Hand-over after visit: overhead drum manipulator

The customer blends food powders. One operator now wrestles full drums to a hopper and tips them by hand. They need an air-powered, hand-guided manipulator that hangs overhead, grips a standing drum, balances it, carries it and pours it. Similar plants should bring us to about 60 machines a year.

- Drum: 480 mm diameter, 850 mm high, 100 kg full, centre of mass 400 mm above its base. It stands on the floor.
- Hopper rim: 1,250 mm above the floor. The drum must tip at least 150 degrees, slowly enough to control the powder.
- Reach: drum centre 2.1 m from the hanging point, at floor and at pouring height, all round.
- The floor stays clear. The mounting face is fixed at 4,050 mm above it. The walls can carry a support, which we supply. Installed mass without drum: 550 kg at most.
- Dry plant air at 8 bar, never over 9, arrives overhead on G3/8. The room is dusty: nothing electrical, and metalwork must be earthed.
- Raising or lowering a balanced drum should take no more than 100 N by hand.
- While pouring, the drum must hold its place against a 100 N nudge.
- If air fails, neither arm nor drum may fall. The drum may be let go only when it has been set down. If a drum is lost, the arm may rise 0.3 m at most. The operator's hands must be clear while the grip closes.

Their fitter has hand tools and a small workshop, so wear parts should be ordinary trade items and adjustments simple.

It is a middle-priced product; safety comes before saving.

We are a small lifting-equipment builder with our own machining, welding and assembly, and the usual suppliers of castings, forgings, sheet and tube work, plastics, rubber, heat treatment, finishing, bearings and pneumatics.

# The design

**What the drum asks of the arm**

The drum weighs 981 N and its centre hangs 415 mm from the tool's swivel axis. That is a moment of 407 N m which a rope balancer cannot resist, so the tool needs a rigid arm. A floor column would do, but the floor must stay clear.

I choose a slewing fork under the roof, a lifting arm of 1,050 mm, an upright elbow 120 mm beyond it, and a second arm of 1,020 mm that drops to the tool. A single lifting bar would tilt the elbow by the full 66 degrees of lift. Two parallel arms, 250 mm apart, keep it upright.

**Heights and reach**

With the lifting arm level, the tipping axis is 4,050 − 970 − 235 − 1,116 − 407 = 1,322 mm above the floor. A swing from −41 to +25 degrees takes it from 633 to 1,766 mm.

Reach is shortest at the bottom: 1,050 × cos 41° + 120 + 1,020 + 415 = 2,347 mm to the drum's centre.

The low position grips the drum 233 mm above its centre of mass, which costs tipping torque. A drop tube 233 mm longer would remove that torque, but the drum's lip would then swing down to about 1,020 mm and hit the hopper. I keep the high grip and pay for the torque.

**Balancing with one cylinder**

The drum alone asks 981 × 1,050 / 270 = 3.8 kN at the lower arm's 270 mm tail. With arms and tool the estimate is 11.3 kN. A 125 mm bore gives 9.8 kN at 8 bar and fails; 150 mm gives 14.1 kN.

The cylinder's upper pin sits 215 mm behind the arm's pivot and 720 mm above it. There its leverage follows the load within about 2% over the whole lift, or 11.3 kN × 270 / 1,050 × 2% = 58 N at the tool. A pin straight above the level tail, at 270 mm, would lose 11% at the bottom.

**Pivots and arms**

At full reach the slew axis carries an estimated 5.9 kN m. On the main spindle's 80 mm seat, with its 22 mm air bore, that is about 118 MPa. The spindle is S355 because it is welded to the fork. A ground R2 fillet leads into its shoulder. It turns in two 30216 taper roller bearings, back to back. The most loaded of the four M20 flange bolts sees about 5.9 kN m / 220 mm = 27 kN, plus about 1 kN of dead weight.

The elbow carries about 2.6 kN m, or 159 MPa in its 55 mm spindle. This one is 42CrMo4, so I press it into a welded boss and keep heat away from it.

The second arm is a 90 × 90 × 4 box, doubled at the root by a 100 mm box sleeve. Where the sleeve ends, about 2.1 kN m gives roughly 60 MPa in bending.

The lifting arms are pairs of 50 × 70 × 5 tubes joined by cross sleeves. Six ground 30 mm pins run in fourteen needle bearings. The upper fork pin sits in slots, and opposed M12 screws move it to set the elbow plumb.

**Holding still without air**

Springs apply the brakes and air frees them. The slew brake gives 2 × 0.4 × 3,200 N × 0.132 m = 338 N m, and the elbow brake, with one piston, 169 N m.

For the lift, trapped air alone is not enough, since a cylinder can leak. A spring-applied rod lock acts 220 mm from the pivot. With the cylinder vented it must hold 11.3 kN × 270 / 220 = 13.9 kN; it is rated at 20 kN.

Freeing that lock with the wrong balance would throw the arm. The lock therefore floats between four springs of 24.5 N/mm. An unbalance of about 100 N at the tool moves it 5 mm, and a plunger valve then refuses it air until the dial matches the load.

**Gripping the drum**

Two jaws press the drum against a fixed saddle. Fully open, they leave a mouth of about 535 mm, so the tool can be pushed round a standing drum from the side.

A 130 mm cylinder pulls 10 kN at 8 bar. Each jaw gets half of it on a 163 mm lever and presses about 400 mm from its pivot, so roughly 2 kN a jaw and 6 kN summed over three liners. Carrying 981 N needs a friction of 0.16, or 0.22 at the 6 bar that the grip sensor accepts. Nitrile liners are chosen for that. A friction grip should hold twice its load, so dusty drums must give 0.44 in the test, or the cylinder must grow.

A cylinder mounted beside the tipping shaft would drag hoses through every tip. I make the cylinder itself the shaft, and two passages in a fixed ring feed it. A check valve inside its cap, behind every hose and turning seal, keeps the grip.

**Tipping**

A full drum asks 100 × 9.81 × 0.233 = 229 N m. An air motor of 10 N m through a 64:1 worm gearbox at 40% efficiency gives 256 N m. A rotary piston actuator would need no gearbox, but it lets go when vented; the worm locks itself. At 240 rpm the tool turns at 22 degrees/s. An exhaust flow control slows pouring to about 8.

**Air logic and hoses**

With no electrics allowed, valves do the interlocking:

- The jaws close only with the brakes on and both grip buttons, 300 mm apart, pressed.
- The release buttons open them only after the cylinder has stood at its empty pressure for a second, which means the floor, or the arm's own bottom stop, carries the drum.
- If the arm rises faster than about 0.6 m/s, the rod side's back pressure sets the lift lock.

A rotary union above the spindle lets the fork turn without end. The fork's round body doubles as an air reservoir of just under 4 litres. One conduit carries a 10 mm supply and three 6 mm signal tubes past the elbow, which stops at 150 degrees each way. Four passages in the swivel take them to the tool.

**Making sixty a year**

Sixty sets do not repay casting patterns. Most load-carrying plates are laser-cut S355, tubes are sawn, and most of both are welded. Bearing seats are turned or bored, and the lock's windows are milled after welding. The saddle and jaw shells are 3 mm sheet, rolled. The two fork covers are vacuum-formed ABS, so they get 3 degrees of draft and rounded edges. Bearings, seals, valves, gearbox, motor and rod lock are bought.

**Assembly and service**

The roof plate is clamped to two beams and shimmed until the slew axis is plumb. The clamp nuts stop at 30 N m. Then come the fork with its pivot, slew brake, arms, elbow with second arm, cylinder, valve cabinet, tool, hoses and covers. The cabinet door comes off with four screws. A vent cock on the clamp cylinder frees the jaws whatever the valves do. With a knob, anyone could drop a drum, so it has a 5 mm square for a loose key, which the fitter keeps and uses only with the drum supported.

New drum liners are cut from 6 mm nitrile trade sheet, 430 × 288 mm for a jaw and 430 × 339 mm for the saddle. Two spare lock sliders come with each machine.

**Check against the brief**

- Drum of 100 kg: lifting is met by calculation, 14.1 kN against 11.3. Tipping is to be tested, 256 N m against 229; that 12% is thin and rests on the worm's efficiency. The jaws suit this one diameter.
- Reach 2.1 m: met, 2,347 mm at the worst height.
- Hopper 1,250 mm: missed with the drum upright, as its base then hangs at 1,133 mm at most. The drum must be tipped about 65 degrees beside the hopper before it is moved over the rim; at that angle its lowest edge clears the rim by only about 30 mm. An open, full drum would spill on the way, so it needs a lid that is opened over the hopper. The customer has yet to be asked about that; without a lid, the lift must rise to about 36 degrees, so that the drum can tip from upright above the rim.
- Tip 150 degrees: met, 180. The drum must first be raised about 50 mm to clear the floor. Control of the powder at 8 degrees/s is to be tested.
- Mass 550 kg: missed; the estimate is 483 kg with roof beams 1,380 mm long, and longer ones add about 21 kg a metre for the pair. To clear the drum at 2.1 m all round they must be at least 2 × (2.1 + 0.24) = 4.7 m long: 553 kg. At that span the slew moment bends one beam, 490 mm from the other, with about 5.9 / 0.49 × 4.7 / 4 = 14 kN m. To keep that near 130 MPa each must be an IPE 160, 10.6 kg a metre more for the pair: 603 kg, before the locks, brake and longer tool asked for below. Beams and roof plate must give way to a lighter lattice.
- Mounting height, clear floor and G3/8 inlet: met. Support from the walls: missed; the two 1,380 mm beams do not span a room in which the arm can swing all round, so the lattice that replaces them must still be worked out for the site.
- Air supply: met at 8 bar, but below 7 the slew brake and lift lock stay on, so a weak main stops work.
- No electrics: met. Earthing: missed as it stands; the tool has two earthing screws, but no leads bridge the greased bearings, and the rubber liners insulate the drum. Leads must bridge the arm pivots, elbow and tipping axis, and the PTFE-lined bushes of both cylinders, lift lock and jaws, sliding contacts the endless slew and swivel, and a clamp must earth the drum.
- Hand force 100 N: to be tested; leverage takes 58 N and venting about 8, before friction.
- 100 N nudge: missed. Slew holds 130 N at the drum's centre and the elbow 118. At the drum's far side, 240 mm further out, they hold 119 and 101, so the elbow's pad friction must be tested. The lift gives about 24 mm on the lock's springs, and up to 33 mm as the drum empties. The swivel has no brake, so the operator must steady the handle. It needs one of at least 100 N × (0.415 + 0.24) m = 66 N m, and the lock's sliders a slow-releasing clamp for pouring. Until that clamp is fully off, the lift lock must get no air, as held sliders cannot show a lost balance.
- Air failure: provided for in the arm; to be tested, with grip on dusty drums. Missed in the grip, which hangs on trapped air that can leak; the clamp rod needs a spring-applied lock like the lift's, and the tool about 160 mm more length behind the swivel to house it. Release only when set down: missed; a drum tipped level and lowered until the arm rests on its bottom stop can be let go in the air. A valve must pass the release air only when the drum is upright, as its base then meets the floor first. The vent cock bypasses the release interlock too, but needs the fitter's key, as must any hand release on the clamp rod's lock. The model that follows has none of the changes asked for in this list, and without all of them it can't go to the workshop.
- Lost drum, 0.3 m: estimated at 0.25 m; to be tested.
- Hands clear: the two-hand control has guarded buttons 300 mm apart, where ISO 13851 asks 260. Not yet shown is how far the jaws run on when a hand lets go; that must be measured against the time a hand takes to reach them.
- Trade wear parts: met for bearings, seals, brake linings and drum liners; missed for those we make, such as the thrust washers, link bushes and lock sliders. The sliders come as spares, but washers and bushes must become catalogue sizes. Simple adjustments: met for the elbow's level and the tipping speed, which are set by screws.
- Middle price: not costed; bought parts and shop hours must be priced before release.

The main spindle's fatigue margin, estimated at 1.5, depends on that ground fillet, so it is inspected on every machine. The notch factor and load cycle behind the estimate must still be worked out.

design.py (build123d, millimetres) builds the pieces and their assembly, and ends with product, the parts list, where each made piece names the folder of its shop programs. Its other words: bodies: what moves as one, the first standing still; joins: how the copies of a body hold; joints: a tree, each at 0 in the pose drawn; stops: copies that meet at the end of a range; loops: pins that close a linkage; couples: gears, screws, belts and cables; followers: pushed along until they touch; springs: their two ends; order: each copy with the way it comes from, and how far; show: about six seconds of the product at work; stands: false if it is held, hung or bolted down; mounted: what a wall, door or bench holds; carries: the load of its use; yearly: how many are made in a year; spec: the ratings, loads, sizes and flows of such a product; drives: what moves each axis; tools: tool points with their payload; unit: two parts of one bought reducer or screw; harnesses: wires and cables with their ends, holds and runs, cut to length. Part 1 of 5:

FILE: design.py
"""Overhead air-balanced manipulator with a clamping and tipping tool for drums."""
from contextlib import contextmanager
from functools import cache, wraps
from math import acos, asin, atan2, cos, degrees, hypot, radians, sin, tan
from types import SimpleNamespace

from build123d import *


# ---------------------------------------------------------------- axes and pose
PIVOT_DROP = 970  # lower arm pivot under the mounting face
ARM, ARM_GAP, LINK_AT, TAIL = 1050, 250, 220, 270  # parallelogram
HEAD_OUT, BOOM_DROP = 120, 235  # elbow axis and second arm from the lower head pin
BOOM, CRANK, POST_END, DROP_END = 1020, 290, 690, 1116  # second arm
SWIVEL_TOP = 407  # tool flange over the tipping axis
ROOF_TURN, SLEW, LIFT, ELBOW, SWIVEL, JAW_OPEN = 4, 118, -39, -123, 5, 8
LIFT_LOW, LIFT_HIGH, ELBOW_SWING, TIP_SWING = -41, 25, 150, 180
CLAMP_OUT, CLAMP_IN = 24, 28  # travel of the clamp rod

# ---------------------------------------------------------------- roof and main pivot
ROOF_W, ROOF_L, ROOF_T = 620, 680, 20
BEAM_W, BEAM_H, BEAM_L, BEAM_X, BEAM_START = 70, 80, 1380, 245, -740
CLAMP_Y, CLAMP_BOLT, CLAMP_T = 315, 44, 12
SHIM_T = 2
FLANGE_D, FLANGE_T, FLANGE_PCD = 270, 24, 220
PIVOT_D, PIVOT_L, PIVOT_Z, PIVOT_COLLAR, CAP_PCD = 165, 180, 800, 80, 152
MAIN_LOW, MAIN_HIGH = 815, 925  # back of the lower cone and of the upper cup
MAIN_THREAD_TOP, MAIN_SPINDLE_TOP, MAIN_NOSE_D, MAIN_SEAL_D, MAIN_HEAD_D, MAIN_HEAD_T = 972, 991, 36, 100, 130, 18
TAPERS = {"30216": (80, 140, 28.25, 26, 22, 1600), "30211": (55, 100, 22.75, 21, 18, 700),  # bore, outside, width, cone, cup, grams
          "32010": (50, 80, 20, 20, 15.5, 370), "32008": (40, 68, 19, 19, 14.5, 270)}
MAIN_ROOT_R, MAIN_CONE_CORNER = 2, 2.5  # fillet at the foot of the seat, and the corner of a 30216 cone to ISO 355 that clears it
PIVOT_CAP_T, UNION_STAY, UNION_POST_L = 5, 58, 20

# ---------------------------------------------------------------- brakes
DISC_D, DISC_T, PAD_R = 300, 8, 132
SLEW_DISC_PCD, SLEW_PEG_R, ELBOW_DISC_PCD, ELBOW_PEG_R, PEG_D = 184, 108, 124, 95, 25
PAD_D, PAD_T, PAD_POCKET, PAD_TRAVEL, SHOE_D, SHOE_L = 36, 5, 2, 1, 40, 24
CALIPER_W, CALIPER_LOW, CALIPER_HIGH, CALIPER_NOSE, CALIPER_BACK, THROAT, SLOT_LOW, LEDGE = 75, -38, 27, -23, 48, 24, -10, -24
CALIPER_SCREWS, CALIPER_PLAY, CALIPER_FLOAT, GUIDE_D, GUIDE_L = [(36, -12), (36, 14)], 0.25, 2, 10, 16
RAM_HOLES, RAM_ROD, RAM_STUD, RAM_STUD_L = 56.5, 16, 10, 12  # ISO 21287, 63 bore
RAM_LENGTHS, RAM_GRIP, RAM_SPRING = {1: 60, 2: 95}, 50, 1600  # length by the number of pistons; newtons for each piston

# ---------------------------------------------------------------- lift lock, in front of the fork
LOCK_AT, LOCK_W, LOCK_H, LOCK_SCREW, LOCK_PORT_Z, LOCK_PLATE_T = (205, 500), 110, 160, 43, 110, 40
LOCK_ROD_D, LOCK_ROD_L, LOCK_EYE_T, LOCK_EYE_H = 25, 530, 25, 55
LOCK_BRACKET_T, LOCK_BRACKET_HALF, LOCK_WALL, LOCK_PLAY = 20, 86, 20, 0.5
WINDOW_W, WINDOW_R, SLIDER_H, SLIDER_TRAVEL, SLIDER_PLAY = 44, 4.5, 40, 7, 0.1
CAM_LAND, CAM_DROP, CAM_END = 3, 2, 11.5  # from the slider's middle
SPRING_D, SPRING_WIRE, SPRING_COILS, SPRING_FREE, SPRING_FITTED = 13, 2.5, 14, 62, 54  # 24.5 N/mm

# ---------------------------------------------------------------- fork
TOP_Z, TOP_T, YOKE_Z, YOKE_T, TANK_D = 770, 25, 500, 20, 160
CHEEK_Y, CHEEK_T, CHEEK_W, CHEEK_R = 103, 15, 170, 66
COVER_DEPTH, COVER_T, COVER_GAP, COVER_SCREWS = 52, 3, 1, (50, 200)
LEVEL_T, LEVEL_Z, LEVEL_X = 20, 330, 35  # levelling bar and its screws
HANG = (-215, 720)  # pin of the balancing cylinder; here its leverage stays within 2% over the lift
EYE_T, LUG_T, LUG_Y = 20, 12, 12
RAIL_X, RAIL_SCREWS = 60, (-40, 40)
TANK_PORT_Z, DRAIN = 665, (-40, 20)
CABINET_W, CABINET_H, CABINET_DEPTH, CABINET_Y, CABINET_Z, SHEET = 340, 280, 118, 120, 665, 1.5
DOOR_LIP, DOOR_POSTS = 18, [(x, y) for x in (-153, 153) for y in (-70, 70)]
RATING, RATING_RIVET = 120, 54
VALVE_PLATE_T, DOOR_POST_L = 8, 110
# valves in the cabinet: place, side that the ports face, width, length, height, ports
VALVES = {"Pilot monitor": (10, 92, -1, 86, 40, 36, 5), "Relay valve": (100, 95, -1, 70, 64, 64, 3),
          "Overspeed valve": (-55, -110, 1, 44, 40, 26, 3), "Brake valve": (4, -110, 1, 70, 40, 34, 4), "Release timer": (72, -105, 1, 55, 50, 44, 3)}
FILTER_X, FILTER_W, FILTER_AXIS, FILTER_DRAIN, FILTER_SCREWS = -104, 70, 38, -112, [(-28, 52), (28, 52)]
CABINET_GLAND, CABINET_HOSE, CABINET_BRAKES = (138, 52), (-4, 56), (95, 85)  # place along the wall, height
CABINET_ANCHORS = {0: [(92, 26), (92, 54), (118, 82)], 270: [(150, 88)]}  # screws of the tie anchors, by wall
CABINET_BACK = [(95, -15), (122, -55)]  # ways out for the anti-fall valve's two signal tubes and the rod side's one

# ---------------------------------------------------------------- parallelogram and head
TUBE_W, TUBE_H, TUBE_WALL, TUBE_Y, TUBE_OVER = 50, 70, 5, 60, 45
SLEEVE_D, SLEEVE_BORE, SLEEVE_L, PIN_D, NEEDLE_D, NEEDLE_W = 50, 32, 200, 30, 37, 20
ARM_BEARING_D, PIN_SEAL_W = 40, 4  # the long sleeves take an NK 30/20 behind a G 30 x 40 x 4 seal
ARM_SEAT_L = NEEDLE_W + PIN_SEAL_W + 1
TAIL_T, WASHER_T = 12, 5
BUSH_D, BUSH_OD, BUSH_L, BUSH_LIP = 25, 28, 10, 1.5  # flanged bush to ISO 3547
HEAD_LOW, HEAD_FRONT, HEAD_T, FLOOR_Z, FLOOR_T = -80, 200, 12, -75, 20
DECK_Z, DECK_W = 15, 100
RIB_FROM, RIB_TO, RIB_H, RIB_T = (160, -60), (36, 215), 45, 10
ELBOW_D, ELBOW_Z, ELBOW_L, ELBOW_LOW, ELBOW_HIGH = 120, -157, 207, -145, 0

# ---------------------------------------------------------------- balancing cylinder, from its pin downward
BORE, BARREL_D, BARREL_L, ROD_D = 150, 156, 371, 30
CYL_PLATE, CYL_PLATE_T, TIE_AT, CYL_TOP = 156, 12, 60, -83
TOP_HEAD, ROD_HEAD, SPIGOT = 4, 21, 14
PISTON_L, PISTON_HUB, CROSSHEAD, CROSSHEAD_L = 30, 6, 40, 166
CYL_PORT = (-28, -36)
VENT_AT = 175  # direction of the rod side's silencer
VENT_D, VENT_R, SENSE_AT = 11, 57, 10  # its air way, and the direction of the overspeed valve's port

# ---------------------------------------------------------------- second arm
BOX, BOX_WALL, BOOM_BACK, BOOM_CAP_T = 90, 4, 70, 8
ROOT, ROOT_WALL, ROOT_L = 100, 4.5, 270  # sleeve that doubles the box at the elbow
BOSS_D, BOSS_LIP = 70, 5.5
DROP_D, DROP_PLATE_T, STRAP_LEG, STRAP_T = 70, 12, 105, 6
TOOL_FLANGE_D, TOOL_FLANGE_T, TOOL_FLANGE_PCD, TOOL_SPIGOT = 145, 12, 118, 80
CONDUIT_OUT, CONDUIT_Z = 88, -885

# ---------------------------------------------------------------- swivel, over the tipping axis
SWIVEL_D, SWIVEL_Z, COLLAR_D, COLLAR_Z, COLLAR_PCD = 96, 277, 90, 242, 68
SWIVEL_LOW, SWIVEL_HIGH = 279, 385
CAGE_ROOM = 4  # behind the cups of the 32010 and the 32008
AIR_D, AIR_PLAY, AIR_PITCH, AIR_FIRST, AIR_R, OUTLET_Z = 50, 0.05, 15, 315.5, 15, 264
AIR_ANGLES, SPOT = (120, 180, 240, 0), 1  # outlets on the collar; depth of a port's spot face
INLET_RISE = 30  # the four hoses leave the housing upward, clear of the tipped carrier

# ---------------------------------------------------------------- tool, along the tipping axis
HANGER_Z, HANGER_T, HANGER_W, FRONT_X, FRONT_T, REAR_X, REAR_T = 118, 20, 120, -30, 15, 195, 12
NECK_TOP, REAR_SCREWS, REAR_DOWELS = 230, (-42, 0, 42), (-21, 21)
SENSOR_SCREWS, EARTH_SCREWS = (22, 68), [(3, 162), (3, 195)]
COCK_X = 25.5  # the vent cock on the far side of the clamp cylinder
CARRIER_X, CARRIER_D, CARRIER_T, JOURNAL_D, JOURNAL_PCD = -45, 250, 12, 80, 58
CLAMP_BORE = 130
PORT_SEAT_D, PORT_SEAT_DEEP = 11.5, 1.2  # counterbore for the 8.5 x 1.5 O-ring in the air way from cap to barrel
CLAMP_D, CLAMP_FLANGE, CLAMP_FLOOR, CLAMP_END, CLAMP_PCD, CLAMP_CAP_T = 165, 185, 22, 118, 148, 14
RING_X, RING_D, RING_PCD, RING_AIR = 141, 160, 84, 149.5
RING_HUB, RING_SPIGOT, RING_GAP, END_PLAY = 100, 3, 0.4, 0.5
DRIVE_D, DRIVE_END, KEY_W, KEY_H, KEY_L, KEY_X = 35, 330, 10, 8, 70, 290  # the tipping shaft in the gearbox's hollow shaft
KEY_SHAFT, KEY_HUB = 5, 3.3  # keyway depths to DIN 6885
GEAR_X, GEAR_L, GEAR_CENTRES = 260, 100, 75
GEAR_POSTS = [(-10, 74), (-10, -74), (58, 46), (58, -46)]
CONSOLE_BRACKET_T, CONSOLE_BRACKET_EDGE = 12, 12
CONSOLE_X, CONSOLE_T, CONSOLE_Z, CONSOLE_W, CONSOLE_H = GEAR_X + GEAR_L + CONSOLE_BRACKET_T, 8, -38, 530, 108
BOX_L, BOX_H, BOX_DEPTH, BOX_T = 380, 104, 82, 2
CONSOLE_SCREWS = [(y, z) for y in (-130, 130) for z in (-32, 2)]
CONSOLE_HOLES = {"swivel": (-162, -20), "motor": (-162, -62), "clamp": (125, -62)}
LID_SCREWS, CONTROL_PITCH, CONTROL_Z, DIAL_AT = (-170, 0, 170), 50, -14, (408, 120)
GAUGE_AT = (125, -62)
# valves in the console: place, width, and for each port its place along and off the plate, and its tube
LOGIC = {"Two hand block": (-110, 68, {"left": (-20, 15, 4), "out": (0, 8, 4), "right": (20, 22, 4)}),
         "Empty regulator": (-56, 36, {"in": (8, 8, 4), "out": (-8, 22, 4)}),
         "Hold valve": (-24, 24, {"hands": (-6, 6, 4), "sensor": (6, 17, 4), "out": (-6, 17, 4)}),
         "Grip valve": (34, 88, {"motor": (-36, 11, 8), "empty": (-18, 6, 4), "grip pilot": (-6, 6, 4), "release pilot": (6, 6, 4), "dial": (18, 6, 4),
                                 "buttons": (-18, 17, 4), "selector": (-6, 17, 4), "grip": (6, 17, 4), "release": (18, 17, 4), "in": (36, 11, 8)}),
         "Release valve": (91, 24, {"hands": (-6, 17, 4), "permission": (6, 17, 4), "out": (0, 6, 4)}),
         "Load valve": (162, 46, {"reset tee": (-17, 6, 4), "reset": (-6, 6, 4), "set tee": (5, 6, 4), "set": (16, 6, 4),
                                  "out": (-17, 17, 4), "empty": (-6, 17, 4), "dial": (5, 17, 4), "gauge": (16, 17, 4)})}
LOGIC_LOW, LOGIC_H, LOGIC_T = -36, 42, 22
HANDLE_D, HANDLE_Y, HANDLE_OUT, HANDLE_R = 25, 235, 155, 50
DRUM_R, DRUM_X, SHELL_H, SHELL_T, LINER_T = 240, -415, 430, 3, 6
JAW_PIVOT, JAW_T, JAW_MID, JAW_HALF, SADDLE_HALF = (-105, 270), 12, 118, 34, 40
JAW_BOLTS, JAW_BOLT_R, SHELL_RIB_T = (-24, 0, 24), 269, 12
JAW_RIB_AT, JAW_RIB_L, JAW_RIB_H, JAW_RIB_T = (-34, 7), 240, 27, 6
LINER_SCREWS = [(0, 195), (-25, -195), (0, -195), (25, -195)]
CARRIER_Z, CARRIER_PLATE_T, SADDLE_HOLE, SADDLE_SCREWS = 35, 10, 11, [(-116, -45), (-116, 45)]
BAR_X, BAR_Y, CLAMP_LINK, CLAMP_LINK_T, LINK_BUSH_D, LINK_PLAY = -94, 110, 45, 6, 18, 0.2

S355, S235, ALUMINIUM, C45, CRMO = "structural steel S355", "mild steel S235", "aluminium 6061-T6", "steel C45", "alloy steel 42CrMo4"
YELLOW, RED, GREY, ZINC = "#e8b90f paint", "#cf1c26 paint", "#3c4043 paint", "zinc steel"
X, Y, Z = Vector(1, 0, 0), Vector(0, 1, 0), Vector(0, 0, 1)
UP, DOWN = (Align.CENTER, Align.CENTER, Align.MIN), (Align.CENTER, Align.CENTER, Align.MAX)
SEAT, NIP, BALL_NIP = 0.02, 0.04, 0.01  # bearing seats: m5 on a shaft, P7 round a cup, k5 and K7 for a ball bearing
SEAL_LEAD = 1.2  # chamfer that leads a seal into its bore
ARM_NIP = 0.02  # N7 round a needle bearing's machined ring
DOWEL_NIP = 0.03
COARSE = {4: 0.7, 5: 0.8, 6: 1, 8: 1.25, 10: 1.5, 12: 1.75, 16: 2, 20: 2.5}
DRILL_POINT = 0.3  # length of a 118 degree point, in diameters


class M(float):
    """A diameter that is a thread."""

    def __new__(cls, d, pitch=None):
        size = super().__new__(cls, d)
        size.pitch = pitch or COARSE[d]
        size.core = round(d - size.pitch + 0.01, 1) if d < 13 else round(d - size.pitch, 1)
        return size


G18, G14, G38 = M(9.73, 0.907), M(13.16, 1.337), M(16.66, 1.337)  # ISO 228 pipe threads
G38.core = 15.5

# ================================================================ features
PIECES, FEATURES, BUILDING = {}, {}, []


def piece(entry):
    """Lists a piece under its function's name and sizes, and keeps the features that it is built from."""
    def listed(function):
        @cache
        @wraps(function)
        def build(*sizes):
            name = build.title(*sizes)
            BUILDING.append(FEATURES.setdefault(name, SimpleNamespace(holes=[], threads=[])))
            shape = function(*sizes)
            if threads := BUILDING.pop().threads:
                PIECES[name]["threads"] = threads
            return shape

        def title(*sizes):
            name = " ".join([function.__name__[5:].replace("_", " ").capitalize(), "x".join(map(str, sizes))]).strip()
            PIECES.setdefault(name, entry(name, *sizes))
            return name
        build.title = title
        return build
    return listed


def made(material, finish):
    return piece(lambda name, *sizes: {"folder": name.lower().replace(" ", "_"), "material": material, "finish": finish})


def bought(sold_as, material, finish, grams, **more):
    return piece(lambda name, *sizes: {"bought": sold_as.format(*sizes), "material": material, "finish": finish, "grams": grams(*sizes) if callable(grams) else grams, **more})


def standard(sold_as):
    return piece(lambda name, *sizes: {"bought": sold_as.format(*sizes)})


def polar(r, angle, *z):
    return (r * cos(radians(angle)), r * sin(radians(angle)), *z)


def circle_of(count, pcd, start=0, *z):
    return [polar(pcd / 2, start + 360 * k / count, *z) for k in range(count)]


def square_of(half, *z):
    return [(x, y, *z) for x in (-half, half) for y in (-half, half)]


def on(origin, z=Z, x=None):
    """A place with its z along the given way."""
    return Plane(origin, x_dir=x if x is not None else Y if abs(Vector(z).X) > 0.999 else X if abs(Vector(z).X) < 0.001 else Z.cross(Vector(z)), z_dir=z).location


def thread(size, start, end, male):
    BUILDING[-1].threads.append({"male": male, "d": float(size), "pitch": size.pitch, "from": list(start), "to": list(end)})


def holes(places, along, d, depth, fit="drill", blind=False, sink=0, passage=0):
    """Machined holes: drilled, tapped (d is a thread), reamed, bored or flat-bottomed. A blind one ends in the drill's point;
    passage is the depth of an air way that goes on behind a thread."""
    fit = "tap" if isinstance(d, M) else fit
    core = d.core if fit == "tap" else round(d) - (0.5 if d > 13 else 0.2) if fit == "ream" else d
    blind = blind or bool(passage)
    drilled = passage or depth + (3 * d.pitch if fit == "tap" else 0) * blind
    for at in map(Vector, places):
        BUILDING[-1].holes.append(SimpleNamespace(at=at, along=Vector(along), d=d, depth=depth, fit=fit, blind=blind, core=core, drilled=drilled, sink=sink))
        if fit == "tap":
            thread(d, at, at + Vector(along) * depth, False)
    with Locations(*[on(at, along) * Rot(0, 0, 10) for at in places]):
        Cylinder(d / 2, depth, align=UP, mode=Mode.SUBTRACT)
        if sink:
            Cone(sink / 2, d / 2, (sink - d) / 2, align=UP, mode=Mode.SUBTRACT)
        if blind and fit not in ("bore", "flat"):
            if drilled > depth:
                Cylinder(core / 2, drilled, align=UP, mode=Mode.SUBTRACT)
            with Locations((0, 0, drilled)):
                Cone(core / 2, 0, DRILL_POINT * core, align=UP, mode=Mode.SUBTRACT)


def air_port(r, angle, z, size, deep):
    """A radial port in a round outside, spot-faced for its fitting's sealing washer; its air way ends deep under the outside."""
    inward = polar(-1, angle, 0)
    holes([polar(r, angle, z)], inward, 18 if size == G18 else 14, SPOT, "flat", blind=True)
    if size == G18:
        holes([polar(r - SPOT, angle, z)], inward, size, 8, blind=True)
        holes([polar(r - SPOT, angle, z)], inward, 5, deep - SPOT, blind=True)
    else:
        holes([polar(r - SPOT, angle, z)], inward, size, 8, passage=deep - SPOT)


def cut_holes(places, d):
    """Round holes in the sketch of a plate."""
    with Locations(*places):
        Circle(d / 2, mode=Mode.SUBTRACT)


def belt(*circles):
    """The face inside a band drawn round circles (x, y, radius), given anticlockwise."""
    pairs = list(zip(circles, circles[1:] + circles[:1]))
    normals = [degrees(atan2(b[1] - a[1], b[0] - a[0]) - acos((a[2] - b[2]) / hypot(b[0] - a[0], b[1] - a[1]))) for a, b in pairs]
    rim = lambda c, angle: Vector(c[:2]) + Vector(polar(c[2], angle))
    edges = []
    for (a, b), here, then in zip(pairs, normals, normals[1:] + normals[:1]):
        edges += [Edge.make_line(rim(a, here), rim(b, here)), Edge.make_three_point_arc(rim(b, here), rim(b, here + (then - here) % 360 / 2), rim(b, then))]
    return Face(Wire(edges))


def contour(start, steps, side, lead):
    """Corners (r, z) of steps (diameter, end) outside (side 1) or inside (-1); each edge but a groove's has a lead-in."""
    metal = [side * d for d, _ in steps]
    ends = [start] + [z for _, z in steps]
    groove = [0 < k < len(steps) - 1 and metal[k] < min(metal[k - 1], metal[k + 1]) for k in range(len(steps))]
    points = []
    for k, (d, _) in enumerate(steps):
        for other, z, way in ((k - 1, ends[k], 1), (k + 1, ends[k + 1], -1)):
            inside = 0 <= other < len(steps)
            proud = (metal[k] - metal[other]) / 2 if inside else d
            c = min(0.7 * d.pitch if isinstance(d, M) else lead, proud) if d and proud > 0 and not (inside and groove[other]) else 0
            points += [(d / 2 - side * c, z), (d / 2, z + way * c)][::way]
    return [p for p, q in zip(points, points[1:] + [None]) if q is None or hypot(p[0] - q[0], p[1] - q[1]) > 1e-6]


def turned(outer, inner=None, start=0, lead=0.5, bore_lead=0):
    """The half section of a round piece, to revolve about z."""
    inner = inner or [(0, outer[-1][1])]
    BUILDING[-1].turned = SimpleNamespace(start=start, outer=outer, inner=inner, leads={1: lead, -1: bore_lead or lead})
    points = contour(start, outer, 1, lead) + contour(start, inner, -1, bore_lead or lead)[::-1]
    return Face(Wire.make_polygon([(r, 0, z) for r, z in points]))


def half_section(*points):
    return Face(Wire.make_polygon([(r, 0, z) for r, z in points]))


def sawn(length, start=0, end=0, **section):
    """A length of stock along z; start and end are its mitres."""
    BUILDING[-1].sawn = SimpleNamespace(length=length, start=start, end=end, section=section)
    size = SimpleNamespace(**section)
    over = size.w if start or end else 0
    with BuildSketch(Plane.XY.offset(-over)) as profile:
        if size.type == "tube":
            Circle(size.d / 2)
            Circle(size.d / 2 - size.wall, mode=Mode.SUBTRACT)
        elif size.type == "box":
            RectangleRounded(size.w, size.h, size.r)
            RectangleRounded(size.w - 2 * size.wall, size.h - 2 * size.wall, size.r - size.wall, mode=Mode.SUBTRACT)
        else:
            Rectangle(size.w, size.h)
    extrude(profile.sketch, length + 2 * over)
    if over:
        split(bisect_by=Plane((0, 0, 0), z_dir=(-tan(radians(start)), 0, 1)), keep=Keep.TOP)
        split(bisect_by=Plane((0, 0, length), z_dir=(-tan(radians(end)), 0, 1)), keep=Keep.BOTTOM)


def box_tube(w, h, wall, corner=2):
    return {"type": "box", "w": w, "h": h, "wall": wall, "r": corner * wall}


def arc_band(r0, r1, a0, a1, centre=(0, 0)):
    """The face between two radii and two angles."""
    at = lambda r, a: Vector(centre) + Vector(polar(r, a))
    arc = lambda r, a, b: Edge.make_three_point_arc(at(r, a), at(r, (a + b) / 2), at(r, b))
    return Face(Wire([Edge.make_line(at(r0, a0), at(r1, a0)), arc(r1, a0, a1), Edge.make_line(at(r1, a1), at(r0, a1)), arc(r0, a1, a0)]))


def tray(w, h, depth, t, floor_holes, walls):
    """A folded sheet, open toward +z. walls: for each wall's direction, its holes (place along it, height, diameter)."""
    BUILDING[-1].tray = SimpleNamespace(w=w, h=h, depth=depth, t=t, floor_holes=floor_holes, walls=walls, relief=3 * t, seam=t + 0.2)
    with BuildSketch() as floor:
        Rectangle(w - 4 * t, h - 4 * t)
        for x, y, d in floor_holes:
            cut_holes([(x, y)], d)
    extrude(floor.sketch, t)
    for angle, cutouts in walls.items():
        out, wide = (w / 2, h) if angle % 180 == 0 else (h / 2, w)
        bend = Rot(0, 0, angle) * (Plane.XZ * arc_band(t, 2 * t, -90, 0, (out - 2 * t, 2 * t)))
        extrude(bend, wide / 2 - 2 * t, both=True)
        with BuildSketch(Plane(polar(out - t, angle, 0), x_dir=polar(1, angle + 90, 0), z_dir=polar(1, angle, 0))) as wall:
            for margin, low in ((2 * t, 2 * t), (BUILDING[-1].tray.seam, BUILDING[-1].tray.relief)):
                with Locations((0, low)):
                    Rectangle(wide - 2 * margin, depth - low, align=(Align.CENTER, Align.MIN))
            for u, v, d in cutouts:
                cut_holes([(u, v)], d)
        extrude(wall.sketch, t)


def rolled(r, t, half, height):
    """A sheet rolled about z, half degrees to each side of +x."""
    BUILDING[-1].rolled = SimpleNamespace(r=r, t=t, half=half, height=height)
    extrude(arc_band(r, r + t, -half, half), height / 2, both=True)


def air_grooves(first, count, gap=0.1):
    """Steps of a rotary union's bore: an O-ring groove on each side of each air groove."""
    steps = []
    for k in range(2 * count + 1):
        middle, (d, wide) = first + (k - 1) * AIR_PITCH / 2, (AIR_D + 6, 5) if k % 2 else (AIR_D + 5, 4)
        steps += [(AIR_D + gap, middle - wide / 2), (d, middle + wide / 2)]
    return steps


def width_of(bearing):
    return TAPERS[bearing][2]


MOUNT_Z = PIVOT_DROP - ARM * sin(radians(LIFT)) + BOOM_DROP + DROP_END + SWIVEL_TOP + SHELL_H / 2  # over the jaws' lower edge
ROOF = Pos(0, 0, MOUNT_Z) * Rot(0, 0, ROOF_TURN)
FIXED = ROOF * Pos(0, 0, -PIVOT_DROP)
FORK = Pos(0, 0, MOUNT_Z - PIVOT_DROP) * Rot(0, 0, SLEW)
LOWER = FORK * Rot(0, -LIFT, 0)
UPPER = FORK * Pos(0, 0, ARM_GAP) * Rot(0, -LIFT, 0)
LINKS = LOWER * Pos(LINK_AT, 0, 0) * Rot(0, LIFT, 0)
HEAD = LOWER * Pos(ARM, 0, 0) * Rot(0, LIFT, 0)
ELBOW_AXIS = HEAD * Pos(HEAD_OUT, 0, 0)
SECOND = ELBOW_AXIS * Pos(0, 0, -BOOM_DROP) * Rot(0, 0, ELBOW)
WRIST = SECOND * Pos(BOOM, 0, -DROP_END - SWIVEL_TOP)
TOOL = WRIST * Rot(0, 0, SWIVEL)
CABINET = FORK * on((0, CABINET_Y, CABINET_Z), Y, -X)


def cylinder_line(lift):
    """From the tail's pin to the cylinder's."""
    x, z = polar(-TAIL, lift)
    return Vector(HANG[0] - x, 0, HANG[1] - z)


CYLINDER = FORK * on((HANG[0], 0, HANG[1]), cylinder_line(LIFT), Y.cross(cylinder_line(LIFT)))
RAM = CYLINDER * Pos(0, 0, -cylinder_line(LIFT).length)
LOCK_SEAT = FORK * Pos(LOCK_AT[0], 0, LOCK_AT[1])
LOCK_LINE = Vector(LOCK_AT[0], 0, LOCK_AT[1] - ARM_GAP) - X.rotate(Axis.Y, -LIFT) * LINK_AT  # from the upper link pin to the lock's trunnions
LOCK = LOCK_SEAT * on((0, 0, 0), LOCK_LINE, Y.cross(LOCK_LINE))
LOCK_ROD = LOCK * Pos(0, 0, -LOCK_LINE.length)
SHORTEST = cylinder_line(LIFT_LOW).length
BARREL_TOP = CYL_TOP - CYL_PLATE_T - TOP_HEAD
CYL_BOTTOM = BARREL_TOP - BARREL_L - ROD_HEAD - CYL_PLATE_T
PISTON_ROOM = 12  # over the piston when the rod buffer touches, which gives 4 under the vented, loaded arm
LIFT_ROD_L = round(SHORTEST + BARREL_TOP - SPIGOT - PISTON_L - CROSSHEAD / 2 - PISTON_ROOM)  # between its shoulders


# ================================================================ roof support
ROOF_CLAMPS = [(x, y) for x in (-BEAM_X, BEAM_X) for y in (-CLAMP_Y, CLAMP_Y)]
ROOF_BOLTS = [(x + s, y) for x, y in ROOF_CLAMPS for s in (-CLAMP_BOLT, CLAMP_BOLT)]
FLANGE_BOLTS = circle_of(4, FLANGE_PCD, 45)


@made(S235, GREY)
def make_roof_plate():
    with BuildPart() as plate:
        with BuildSketch():
            RectangleRounded(ROOF_W, ROOF_L, 6)
            cut_holes([(0, 0)], PIVOT_D + 1)
        extrude(amount=ROOF_T)
        holes([(x, y, ROOF_T) for x, y in FLANGE_BOLTS], -Z, 22, ROOF_T)
        holes([(x, y, ROOF_T) for x, y in ROOF_BOLTS], -Z, 13.5, ROOF_T)
    return plate.part


@made(S235, GREY)
def make_roof_beam():
    with BuildPart() as beam:
        sawn(BEAM_L, **box_tube(BEAM_W, BEAM_H, 5))
    return beam.part


@made(S235, GREY)
def make_roof_tie():
    with BuildPart() as tie:
        sawn(2 * BEAM_X - BEAM_W, **box_tube(40, 40, 3))
        holes([(20, 0, 40)], -X, 4, 3)  # vent
    return tie.part


def clamp_outline():
    with BuildSketch() as outline:
        RectangleRounded(2 * CLAMP_BOLT + 42, 50, 6)
        cut_holes([(-CLAMP_BOLT, 0), (CLAMP_BOLT, 0)], 13.5)
    return outline.sketch


@made(S235, GREY)
def make_beam_clamp():  # its two M12 locknuts are tightened to 30 N m and no further
    with BuildPart() as clamp:
        extrude(clamp_outline(), CLAMP_T)
    return clamp.part


@made("steel DC01", ZINC)
def make_roof_shim():  # changed on site until the slew axis is plumb: 0.2 mm tilts it 0.02 degrees
    with BuildPart() as shim:
        extrude(clamp_outline(), SHIM_T)
    return shim.part


# ================================================================ main pivot
@made(S355, YELLOW)
def make_pivot_housing():
    seat = TAPERS["30216"][1] - NIP
    with BuildPart() as housing:
        revolve(turned([(PIVOT_D, PIVOT_COLLAR), (200, PIVOT_COLLAR + 14), (PIVOT_D + 7, PIVOT_DROP - FLANGE_T - PIVOT_Z), (PIVOT_D, PIVOT_L)],
                       [(seat, MAIN_LOW + width_of("30216") - PIVOT_Z), (128, MAIN_HIGH - PIVOT_Z), (seat, PIVOT_L)], lead=1), Axis.Z)
        holes(circle_of(6, SLEW_DISC_PCD, 0, PIVOT_COLLAR), Z, M(8), 14)
        holes(circle_of(4, CAP_PCD, 45, PIVOT_L), -Z, M(5), 10, blind=True)
    return housing.part


@made(S355, YELLOW)
def make_pivot_flange():  # welded against the housing's shoulder, then faced square to the bearing seats
    with BuildPart() as flange:
        with BuildSketch():
            Circle(FLANGE_D / 2)
            cut_holes([(0, 0)], PIVOT_D + 0.4)
        extrude(amount=FLANGE_T)
        holes([(x, y, FLANGE_T) for x, y in FLANGE_BOLTS], -Z, M(20), FLANGE_T)
    return flange.part


@made(S235, YELLOW)
def make_pivot_cap():
    with BuildPart() as cap:
        with BuildSketch():
            Circle(PIVOT_D / 2)
            cut_holes([(0, 0)], MAIN_NOSE_D + 2)
        extrude(amount=PIVOT_CAP_T)
        holes(circle_of(4, CAP_PCD, 45, PIVOT_CAP_T), -Z, 5.5, PIVOT_CAP_T)
        holes([(UNION_STAY, 0, PIVOT_CAP_T)], -Z, M(6), PIVOT_CAP_T)
    return cap.part


@made(S355, "steel")
def make_main_spindle():  # the fork rests on its head, and its nose lifts the union's hexagon over the roof plate
    foot, d, low = TOP_Z + TOP_T, TAPERS["30216"][0], -TOP_T - MAIN_HEAD_T
    nut, top = MAIN_HIGH + width_of("30216") - foot, MAIN_SPINDLE_TOP - foot
    with BuildPart() as spindle:
        revolve(turned([(MAIN_HEAD_D, -TOP_T), (MAIN_SEAL_D, MAIN_LOW - foot), (d + SEAT, nut - 4), (d - 3, nut + 1), (M(d, 2), MAIN_THREAD_TOP - foot), (MAIN_NOSE_D, top)],
                       start=low, lead=1), Axis.Z)
        shoulder = spindle.edges().filter_by(GeomType.CIRCLE).filter_by_position(Axis.Z, MAIN_LOW - foot - 0.1, MAIN_LOW - foot + 0.1)
        fillet(shoulder.sort_by(SortBy.RADIUS)[0], MAIN_ROOT_R)  # ground in one with the seat
        holes([(0, 0, low)], Z, 22, top - low - 36, blind=True)  # air passage
        holes([(0, 0, top)], -Z, M(16, 1.5), 16, passage=38)
    return spindle.part


def brake_disc(bore, pcd, peg_r, peg_hole, first_peg):
    with BuildSketch() as disc:
        Circle(DISC_D / 2)
        cut_holes([(0, 0)], bore)
        cut_holes(circle_of(12, 2 * peg_r, first_peg), peg_hole)
    extrude(disc.sketch, DISC_T)
    holes(circle_of(6, pcd, 0, DISC_T), -Z, 9, DISC_T)


@made(S355, "blackened steel")
def make_slew_disc():
    with BuildPart() as disc:
        brake_disc(PIVOT_D + 0.5, SLEW_DISC_PCD, SLEW_PEG_R, 10.5, 15)
    return disc.part


@made(S355, "blackened steel")
def make_elbow_disc():
    with BuildPart() as disc:
        brake_disc(90, ELBOW_DISC_PCD, ELBOW_PEG_R, 12.5, 0)
        holes(circle_of(2, ELBOW_DISC_PCD, 90, DISC_T), -Z, 8, DISC_T, "ream")
    return disc.part


# ================================================================ slew and elbow brakes
# Springs put them on and air takes them off. Each caliper floats between two locating plates and rests with its upper pad
# on the disc, so both pads bite: 340 N m at the slew (two pistons) and 170 N m at the elbow (one).
SLOT_HIGH, SHOE_TOP = DISC_T / 2 + PAD_T - PAD_POCKET, -DISC_T / 2 - PAD_TRAVEL - PAD_T


@made(ALUMINIUM, YELLOW)
def make_caliper():
    half = CALIPER_W / 2
    with BuildPart() as caliper:
        with BuildSketch(Plane.XZ):  # the stop peg passes over the ledge
            Polygon((-half, CALIPER_LOW), (CALIPER_BACK, CALIPER_LOW), (CALIPER_BACK, CALIPER_HIGH), (CALIPER_NOSE, CALIPER_HIGH), (CALIPER_NOSE, SLOT_HIGH),
                    (THROAT, SLOT_HIGH), (THROAT, SLOT_LOW), (CALIPER_NOSE, SLOT_LOW), (CALIPER_NOSE, LEDGE), (-half, LEDGE), align=None)
        extrude(amount=half, both=True)
        holes([(0, 0, CALIPER_LOW)], Z, SHOE_D, SLOT_LOW - CALIPER_LOW, "bore")
        holes([(0, 0, SLOT_HIGH)], Z, PAD_D, PAD_POCKET, "bore", blind=True)
        for side in (-1, 1):
            holes([(RAM_HOLES / 2, side * RAM_HOLES / 2, CALIPER_LOW)], Z, M(6), 12, blind=True)
            holes([(-RAM_HOLES / 2, side * RAM_HOLES / 2, CALIPER_LOW)], Z, M(6), LEDGE - CALIPER_LOW)
            holes([(x, side * half, z) for x, z in CALIPER_SCREWS], -side * Y, M(8), 16, blind=True)
    return caliper.part


@made("brass C360", "brass")
def make_brake_shoe():
    with BuildPart() as shoe:
        revolve(turned([(M(RAM_STUD), -3), (0.75 * RAM_STUD, 0), (SHOE_D - 0.08, SHOE_L + PAD_POCKET)], start=-RAM_STUD_L), Axis.Z)
        holes([(0, 0, SHOE_L + PAD_POCKET)], -Z, PAD_D, PAD_POCKET, "flat", blind=True)
        holes(circle_of(2, 20, 0, SHOE_L), -Z, 4, 5, blind=True)  # for a pin spanner
    return shoe.part


BRACKET_T = 12
SLEW_DISC_Z, ELBOW_DISC_Z = PIVOT_Z + PIVOT_COLLAR - DISC_T / 2, ELBOW_Z - DISC_T / 2


def locating_plate(*foot):
    back, top = CALIPER_BACK + 4, CALIPER_HIGH + 4
    with BuildSketch() as plate:
        Polygon(*foot, (back, CALIPER_LOW), (back, top), (THROAT - 4, top), (THROAT - 4, SLOT_LOW), (CALIPER_NOSE, SLOT_LOW), (CALIPER_NOSE, LEDGE - 2), align=None)
        with Locations(*CALIPER_SCREWS):
            SlotCenterToCenter(2 * CALIPER_FLOAT, GUIDE_D + 0.3, rotation=90, mode=Mode.SUBTRACT)
    return plate.sketch


@made(S355, YELLOW)
def make_slew_bracket():
    foot = TOP_Z + TOP_T - SLEW_DISC_Z
    with BuildPart() as bracket:
        extrude(locating_plate((-45, foot), (25, foot)), BRACKET_T)
    return bracket.part


@made(S355, YELLOW)
def make_elbow_bracket():
    foot = BOOM_BACK + BOOM_CAP_T - PAD_R
    with BuildPart() as bracket:
        extrude(locating_plate((foot, LEDGE - 8), (foot, LEDGE - 50), (-20, CALIPER_LOW - 6)), BRACKET_T)
    return bracket.part


# ================================================================ lift lock
# A rod from the upper link pin slides through a spring-applied rod lock. Arm, tool and a full drum on a vented cylinder ask
# 14 kN of its 20. The lock swings in two greased bronze sliders that four springs centre. From 100 N of unbalance at the tool
# (0.23 bar on the console's gauge) they are 5 mm off centre, the balance valve's plunger drops off its land, and the lock gets no
# air until the dial matches the load. Those 5 mm are 24 at the tool, more than the arm sags as it takes up a standing drum.
LOCK_Y, LOCK_SOCKET = LOCK_W / 2 + LOCK_PLAY, 20
LOCK_FRONT, WINDOW_H = WINDOW_W / 2 + LOCK_WALL, SLIDER_H + 2 * SLIDER_TRAVEL
BALANCE_NECK = M(12, 1)


@made(S355, YELLOW)
def make_lock_bracket():  # both windows are milled after welding, from the fork's pin bores
    back, yoke, half = -LOCK_AT[0] - TANK_D / 2, YOKE_Z - LOCK_AT[1], LOCK_BRACKET_HALF
    with BuildPart() as bracket:
        with BuildSketch() as outline:
            Polygon((back, yoke), (back, yoke - 20), (-145, -half), (LOCK_FRONT, -half), (LOCK_FRONT, half), (-40, half), (-104, yoke), align=None)
            fillet(outline.vertices().group_by(Axis.X)[-1], 12)
            RectangleRounded(WINDOW_W, WINDOW_H, WINDOW_R, mode=Mode.SUBTRACT)
        extrude(amount=LOCK_BRACKET_T)
        for way in (-1, 1):
            holes([(0, way * half, LOCK_BRACKET_T / 2)], -way * Y, M(16), 22, passage=half - SLIDER_H / 2)
        holes([(LOCK_FRONT, 0, LOCK_BRACKET_T / 2)], -X, BALANCE_NECK, LOCK_WALL)
    return bracket.part


@made("phosphor bronze", "bronze")
def make_lock_slider():
    x, y = WINDOW_W / 2 - SLIDER_PLAY, SLIDER_H / 2
    half = [(x, CAM_LAND), (x - CAM_DROP, CAM_LAND + CAM_DROP), (x - CAM_DROP, CAM_END - CAM_DROP), (x, CAM_END), (x, y), (-x, y)]
    with BuildPart() as slider:
        with BuildSketch() as outline:
            Polygon(*half, *[(u, -v) for u, v in half[::-1]], align=None)
            fillet([v for v in outline.vertices() if abs(v.Y) > y - 1 or 0 < v.X < x - 1], WINDOW_R + 0.5)
        extrude(amount=LOCK_BRACKET_T)
        holes([(0, 0, LOCK_BRACKET_T)], -Z, BUSH_D, LOCK_BRACKET_T, "bore")
    return slider.part


@made("spring steel", "blackened steel")
def make_centring_spring():
    with BuildPart() as spring:
        Cylinder(SPRING_D / 2, SPRING_FITTED, align=UP)
        Cylinder(SPRING_D / 2 - SPRING_WIRE, SPRING_FITTED, align=UP, mode=Mode.SUBTRACT)
    return spring.part


@made(ALUMINIUM, "aluminium")
def make_lock_plate():
    with BuildPart() as plate:
        sawn(LOCK_W, type="rect", w=LOCK_W, h=LOCK_PLATE_T)
        holes([(0, LOCK_PLATE_T / 2, LOCK_W / 2)], -Y, LOCK_ROD_D + 2, LOCK_PLATE_T, "bore")
        holes([(x, LOCK_PLATE_T / 2, LOCK_W / 2 + z) for x, z in square_of(LOCK_SCREW)], -Y, 9, LOCK_PLATE_T)
        for end, way in ((0, Z), (LOCK_W, -Z)):
            holes([(0, 0, end)], way, BUSH_D, LOCK_SOCKET, "ream", blind=True)
            holes([Z * end + way * LOCK_SOCKET], way, M(10), 23)
    return plate.part


@made(C45, "chrome")
def make_lock_rod():
    with BuildPart() as rod:
        revolve(turned([(M(16), -5), (13, 0), (LOCK_ROD_D - 0.05, LOCK_ROD_L)], start=-23, lead=1), Axis.Z)
        holes([(LOCK_ROD_D / 2, 0, 20)], -X, 6, LOCK_ROD_D)  # for a tommy bar
    return rod.part


@made(S355, YELLOW)
def make_lock_eye():
    with BuildPart() as eye:
        extrude(belt((0, 0, 30), (16, LOCK_EYE_H - 2, 2), (-16, LOCK_EYE_H - 2, 2)), LOCK_EYE_T)
        holes([(0, 0, LOCK_EYE_T)], -Z, PIN_D + 4, LOCK_EYE_T, "bore")
        holes([(0, LOCK_EYE_H, LOCK_EYE_T / 2)], -Y, M(16), 26, blind=True)
    return eye.part


# ================================================================ fork
@made(S355, YELLOW)
def make_top_plate():
    notch, nose = CALIPER_W / 2 + CALIPER_PLAY, HANG[0] - 22  # the slew brake's cylinder hangs between two prongs
    with BuildPart() as plate:
        with BuildSketch() as outline:
            Polygon((100, -90), (100, CABINET_Y - 2), (-100, CABINET_Y - 2), (-115, 55), (nose, 38), (nose, -38), (-115, -55),
                    (-62, -165), (-notch, -165), (-notch, -92), (notch, -92), (notch, -165), (62, -165), align=None)
            fillet([v for v in outline.vertices() if abs(v.X) > 90], 15)
            cut_holes([(0, 0)], MAIN_SEAL_D + 0.4)
        extrude(amount=TOP_T)
    return plate.part


@made(S355, YELLOW)
def make_reservoir():
    foot = YOKE_Z + YOKE_T
    with BuildPart() as tube:
        sawn(TOP_Z - foot, type="tube", d=TANK_D, wall=8)
        holes([(0, TANK_D / 2, TANK_PORT_Z - foot)], -Y, G14, 9)  # outlet
        holes([(TANK_D / 2, 0, TANK_PORT_Z - foot)], -X, G14, 9)  # safety valve
    return tube.part


@made(S355, YELLOW)
def make_yoke():
    with BuildPart() as yoke:
        with BuildSketch():
            RectangleRounded(CHEEK_W + 20, 2 * (CHEEK_Y + CHEEK_T + 14), 10)
        extrude(amount=YOKE_T)
        holes([(*DRAIN, YOKE_T)], -Z, G14, YOKE_T)
    return yoke.part


def cheek_outline(inset=0, top=YOKE_Z, corner=2):
    x = CHEEK_W / 2 - corner
    return belt((0, 0, CHEEK_R - inset), (x, top - corner, corner - inset), (-x, top - corner, corner - inset))


@made(S355, YELLOW)
def make_cheek():
    with BuildPart() as cheek:
        with BuildSketch():
            add(cheek_outline())
            with Locations((0, ARM_GAP)):
                SlotCenterToCenter(8, PIN_D + 1, mode=Mode.SUBTRACT)  # room to level the upper pin
        extrude(amount=CHEEK_T)
        holes([(0, 0, CHEEK_T)], -Z, PIN_D, CHEEK_T, "bore")
        holes([(0, z, CHEEK_T) for z in COVER_SCREWS], -Z, M(6), CHEEK_T)
    return cheek.part


@made(S355, ZINC)
def make_levelling_bar():
    with BuildPart() as bar:
        with BuildSketch():
            add(belt((0, 0, 32), (0, ARM_GAP, 32)))
            with Locations((0, LEVEL_Z - 25)):
                RectangleRounded(36, 80, 4)
            cut_holes([(0, z) for z in COVER_SCREWS], 22)
        extrude(amount=LEVEL_T)
        holes([(0, 0, LEVEL_T), (0, ARM_GAP, LEVEL_T)], -Z, PIN_D, LEVEL_T, "bore")
    return bar.part


@made(S355, YELLOW)
def make_levelling_block():
    with BuildPart() as block:
        sawn(18, type="rect", w=40, h=28)
        holes([(0, 0, 18)], -Z, M(12), 18)
    return block.part


COVER_DRAFT, COVER_EDGE, COVER_TOP = 3, 8, YOKE_Z - 12


def cover_body(wall):
    """The fork cover's outer form, or with a wall the room inside it."""
    high = COVER_DEPTH - wall
    with BuildPart() as form:
        extrude(cheek_outline(wall, COVER_TOP, 16), high, taper=COVER_DRAFT)
        fillet(form.faces().sort_by(Axis.Z)[-1].edges(), COVER_EDGE - wall)
    return form.part


@made("ABS", "#e8b90f plastic")
def make_fork_cover():
    with BuildPart() as cover:
        add(cover_body(0))
        add(cover_body(COVER_T), mode=Mode.SUBTRACT)
        holes([(0, z, COVER_DEPTH) for z in COVER_SCREWS], -Z, 6.6, COVER_T)
    return cover.part


@made(S355, YELLOW)
def make_cylinder_lug():  # a gusset from the top plate down the reservoir to the yoke, which take its moment as push and pull
    reach, high, low = -HANG[0] - TANK_D / 2 * cos(asin(2 * LUG_Y / TANK_D)), TOP_Z - HANG[1], YOKE_Z + YOKE_T - HANG[1]
    with BuildPart() as lug:
        with BuildSketch():
            add(belt((0, 0, 26), (reach - 30, -62, 12), (reach - 30, high - 2, 2), (-16, high - 2, 2)))
            Polygon((reach - 12, low), (reach, low), (reach, high), (reach - 42, high), (reach - 42, -66), align=None)
        extrude(amount=LUG_T)
        holes([(0, 0, LUG_T)], -Z, BUSH_D, LUG_T, "bore")
    return lug.part


@made(S235, YELLOW)
def make_cabinet_rail():
    foot = YOKE_Z + YOKE_T
    with BuildPart() as rail:
        sawn(TOP_Z - foot, type="rect", w=30, h=15)
        holes([(0, 7.5, CABINET_Z + z - foot) for z in RAIL_SCREWS], -Y, M(8), 15)
    return rail.part


# ================================================================ valve cabinet
CABINET_SCREWS = [(x, y) for x in (-RAIL_X, RAIL_X) for y in RAIL_SCREWS]


def valve_screws(name):
    x, y, _, w, length, *_ = VALVES[name]
    return [(x + s * (w / 2 - 6), y + s * (length / 2 - 6)) for s in (-1, 1)]


CABINET_DRAIN = (FILTER_X, SHEET + VALVE_PLATE_T + FILTER_AXIS)
FILTER_FEET = [(FILTER_X + x, y) for x, y in FILTER_SCREWS]


@made("steel DC01", YELLOW)
def make_cabinet():
    walls = {0: [(*CABINET_HOSE, 20)], 180: [(*CABINET_BRAKES, 20)], 90: [], 270: [(*CABINET_GLAND, 32.5), (*CABINET_DRAIN, 16)]}
    with BuildPart() as cabinet:
        tray(CABINET_W, CABINET_H, CABINET_DEPTH, SHEET, [(0, 0, 30), *[(x, y, 16) for x, y in CABINET_BACK], *[(x, y, 9) for x, y in CABINET_SCREWS]],
             {wall: openings + [(*at, 5.5) for at in CABINET_ANCHORS.get(wall, [])] for wall, openings in walls.items()})
    return cabinet.part

@made("steel DC01", YELLOW)
def make_cabinet_door():
    with BuildPart() as door:
        tray(CABINET_W + 4 * SHEET, CABINET_H + 4 * SHEET, DOOR_LIP, SHEET, [*[(x, y, 6.6) for x, y in DOOR_POSTS], *square_of(RATING_RIVET, 3.2)], {0: [], 180: [], 90: [], 270: []})
    return door.part


@made("aluminium 5052-H32", "aluminium")
def make_rating_plate():
    with BuildPart() as plate:
        with BuildSketch():
            RectangleRounded(RATING, RATING, 4)
            cut_holes(square_of(RATING_RIVET), 3.2)
        extrude(amount=SHEET)
    return plate.part


@made(ALUMINIUM, "aluminium")
def make_valve_plate():
    with BuildPart() as plate:
        with BuildSketch():
            RectangleRounded(CABINET_W - 12, CABINET_H - 12, 6)
            cut_holes([(0, 0), *CABINET_BACK], 30)
            cut_holes(CABINET_SCREWS, 9)
        extrude(amount=VALVE_PLATE_T)
        holes([(x, y, VALVE_PLATE_T) for name in VALVES for x, y in valve_screws(name)], -Z, M(4), VALVE_PLATE_T)
        holes([(x, y, VALVE_PLATE_T) for x, y in FILTER_FEET], -Z, M(4), VALVE_PLATE_T)
        holes([(x, y, VALVE_PLATE_T) for x, y in DOOR_POSTS], -Z, M(6), VALVE_PLATE_T)
    return plate.part


# ================================================================ parallelogram
@made(S355, YELLOW)
def make_arm_tube():
    with BuildPart() as tube:
        sawn(ARM + 2 * TUBE_OVER, **box_tube(TUBE_W, TUBE_H, TUBE_WALL, 1.5))
        holes([(TUBE_W / 2, 0, TUBE_OVER + s) for s in (0, LINK_AT, ARM)], -X, SLEEVE_D + 0.2, TUBE_W, "bore")
    return tube.part


@made(S235, YELLOW)
def make_tube_cap():
    with BuildPart() as cap:
        with BuildSketch():
            RectangleRounded(TUBE_W - TUBE_WALL, TUBE_H - TUBE_WALL, TUBE_WALL)
            cut_holes([(0, 0)], 4)  # vent
        extrude(amount=3)
    return cap.part


def needle_sleeve(length, seat, deep):
    revolve(turned([(SLEEVE_D, length)], [(seat, deep), (SLEEVE_BORE, length - deep), (seat, length)]), Axis.Z)


@made(S355, YELLOW)
def make_arm_sleeve():
    with BuildPart() as sleeve:
        needle_sleeve(SLEEVE_L, ARM_BEARING_D - ARM_NIP, ARM_SEAT_L)
    return sleeve.part


SHORT_SLEEVE_L = (SLEEVE_L - LOCK_EYE_T) / 2 - 1.5


@made(S355, YELLOW)
def make_short_sleeve():  # one on each side of the lock's eye
    with BuildPart() as sleeve:
        needle_sleeve(SHORT_SLEEVE_L, NEEDLE_D - NIP, NEEDLE_W + 1)
    return sleeve.part


@made(S235, YELLOW)
def make_arm_batten():
    with BuildPart() as batten:
        with BuildSketch():
            RectangleRounded(2 * TUBE_OVER - 10, 2 * TUBE_Y + 20, 4)
        extrude(amount=4)
    return batten.part


@made(S355, YELLOW)
def make_tail_plate():
    with BuildPart() as plate:
        with BuildSketch():
            add(belt((-TAIL, 0, 30), (0, 0, 56), (150, 0, 20), (0, 0, 56)))
            cut_holes([(0, 0)], SLEEVE_D + 0.4)
        extrude(amount=TAIL_T)
        holes([(-TAIL, 0, TAIL_T)], -Z, BUSH_OD, TAIL_T, "bore")
    return plate.part


@made(S355, YELLOW)
def make_arm_link():
    with BuildPart() as link:
        extrude(belt((0, 0, 30), (0, ARM_GAP, 30)), HEAD_T)
        holes([(0, 0, HEAD_T), (0, ARM_GAP, HEAD_T)], -Z, PIN_D, HEAD_T, "bore")
    return link.part


def ground_pin(d, length):
    """A pin with a thread for an end washer's screw in each end."""
    revolve(turned([(d - 0.04, length)], lead=1), Axis.Z)
    if length < 60:
        holes([(0, 0, length)], -Z, M(12), length)
    else:
        holes([(0, 0, length)], -Z, M(12), 20, blind=True)
        holes([(0, 0, 0)], Z, M(12), 20, blind=True)


FORK_PIN_L, LINK_PIN_L = 2 * (CHEEK_Y + CHEEK_T + LEVEL_T), 2 * (CHEEK_Y + HEAD_T)
HANG_PIN_L, JAW_PIN_L = 2 * (LUG_Y + LUG_T), 2 * (CARRIER_Z + CARRIER_PLATE_T)


@made("hardened shaft steel", "ground steel")
def make_fork_pin():
    with BuildPart() as pin:
        ground_pin(PIN_D, FORK_PIN_L)
    return pin.part


@made("hardened shaft steel", "ground steel")
def make_link_pin():
    with BuildPart() as pin:
        ground_pin(PIN_D, LINK_PIN_L)
    return pin.part


@made("hardened shaft steel", "ground steel")
def make_cylinder_pin():
    with BuildPart() as pin:
        ground_pin(BUSH_D, HANG_PIN_L)
    return pin.part


def pin_washer(d):
    with BuildSketch() as washer:
        Circle(d / 2)
        cut_holes([(0, 0)], 13)
    return washer.sketch


@made(S235, YELLOW)
def make_end_washer():
    with BuildPart() as washer:
        extrude(pin_washer(PIN_D + 12), WASHER_T)
    return washer.part


@made("phosphor bronze", "bronze")
def make_thrust_washer():
    thick = CHEEK_Y - SLEEVE_L / 2 - 0.4
    with BuildPart() as washer:
        revolve(turned([(SLEEVE_D - 2, thick)], [(PIN_D + 0.2, thick)], lead=0.3), Axis.Z)
    return washer.part


# ================================================================ balancing cylinder
@made(S355, YELLOW)
def make_cylinder_barrel():
    with BuildPart() as barrel:
        revolve(turned([(BARREL_D, BARREL_L)], [(BORE, BARREL_L)], lead=0.3, bore_lead=SEAL_LEAD), Axis.Z)  # from honed tube
    return barrel.part


def sealed_spigot(bore):  # with a groove for a 3 mm O-ring
    return [(bore - 0.1, -9), (bore - 4.8, -5), (bore - 0.1, 0)]


@made(ALUMINIUM, YELLOW)
def make_top_head():
    with BuildPart() as head:
        revolve(turned([*sealed_spigot(BORE), (BARREL_D, TOP_HEAD)], start=-SPIGOT), Axis.Z)
        holes([(*CYL_PORT, TOP_HEAD)], -Z, G38, TOP_HEAD + SPIGOT)
    return head.part


@made(ALUMINIUM, YELLOW)
def make_rod_head():  # the silencer's 8 mm bore is the narrowest place of the vent: 17 mbar, or 8 N at the tool, at 0.5 m/s
    deep = BARREL_D / 2 - VENT_R
    with BuildPart() as head:
        revolve(turned([*sealed_spigot(BORE), (BARREL_D, ROD_HEAD)], [(ROD_D + 1, 0), (ROD_D + 4, ROD_HEAD)], start=-SPIGOT), Axis.Z)
        holes([polar(VENT_R, VENT_AT, -SPIGOT)], Z, VENT_D, SPIGOT + ROD_HEAD / 2 + 3, blind=True)
        holes([polar(BARREL_D / 2, VENT_AT, ROD_HEAD / 2)], polar(-1, VENT_AT, 0), G14, 11, passage=deep + VENT_D / 2)
        holes([polar(VENT_R, SENSE_AT, -SPIGOT)], Z, 6, SPIGOT + ROD_HEAD / 2 + 3, blind=True)
        air_port(BARREL_D / 2, SENSE_AT, ROD_HEAD / 2, M(6), deep + 3)
    return head.part


def cylinder_plate():
    with BuildSketch() as plate:
        RectangleRounded(CYL_PLATE, CYL_PLATE, 14)
    return plate.sketch


@made(S355, YELLOW)
def make_cylinder_top():
    with BuildPart() as plate:
        with BuildSketch():
            add(cylinder_plate())
            cut_holes([CYL_PORT], 26)
        extrude(amount=CYL_PLATE_T)
        holes(square_of(TIE_AT, CYL_PLATE_T), -Z, 10.5, CYL_PLATE_T)
    return plate.part


@made(S355, YELLOW)
def make_cylinder_foot():
    with BuildPart() as plate:
        with BuildSketch():
            add(cylinder_plate())
            cut_holes([(0, 0)], ROD_D + 2)
        extrude(amount=CYL_PLATE_T)
        holes(square_of(TIE_AT, CYL_PLATE_T), -Z, 10.5, CYL_PLATE_T)
    return plate.part


@made(S355, YELLOW)
def make_cylinder_eye():
    with BuildPart() as eye:
        extrude(belt((0, 0, 32), (-38, CYL_TOP + 2, 2), (38, CYL_TOP + 2, 2)), EYE_T)
        holes([(0, 0, EYE_T)], -Z, BUSH_OD, EYE_T, "bore")
    return eye.part


TIE_D, TIE_THREAD, TIE_OVER = 10, 22, 12


@made(C45, YELLOW)
def make_tie_rod():
    length = CYL_TOP - CYL_BOTTOM + 2 * TIE_OVER
    with BuildPart() as rod:
        Cylinder(TIE_D / 2, length, align=UP)
        chamfer(rod.edges().filter_by(GeomType.CIRCLE), 0.5)
        thread(M(TIE_D), (0, 0, 0), (0, 0, TIE_THREAD), True)
        thread(M(TIE_D), (0, 0, length), (0, 0, length - TIE_THREAD), True)
    return rod.part


ROD_THREAD, PISTON_SEAL_Z, PISTON_BAND_Z, FEELER_AT = M(20), 12.5, 20, (0, -40)
RECESS_D, RECESS = 110, 2  # the clamp piston stops on its rim, and this recess leads from the feeler valve to the cap's vent


@made(ALUMINIUM, "aluminium")
def make_piston(bore):
    d, clamps = bore - 0.4, bore == CLAMP_BORE
    crown, face = ([(d, PISTON_L)], PISTON_L - RECESS) if clamps else ([(d, PISTON_L - 1), (100, PISTON_L)], PISTON_L)
    with BuildPart() as piston:
        revolve(turned([(100, PISTON_HUB), (d, PISTON_SEAL_Z - 3), (bore - 10, PISTON_SEAL_Z + 3), (d, PISTON_BAND_Z), (bore - 3, PISTON_BAND_Z + 6), *crown]), Axis.Z)
        holes([(0, 0, PISTON_L)], -Z, ROD_THREAD, PISTON_L)
        holes(circle_of(2, 70, 0, face), -Z, 8, 8, blind=True)  # for a pin spanner
        if clamps:
            holes([(0, 0, PISTON_L)], -Z, RECESS_D, RECESS, "bore", blind=True, sink=RECESS_D + 1)
            holes([(*FEELER_AT, face)], -Z, M(8), face)
    return piston.part
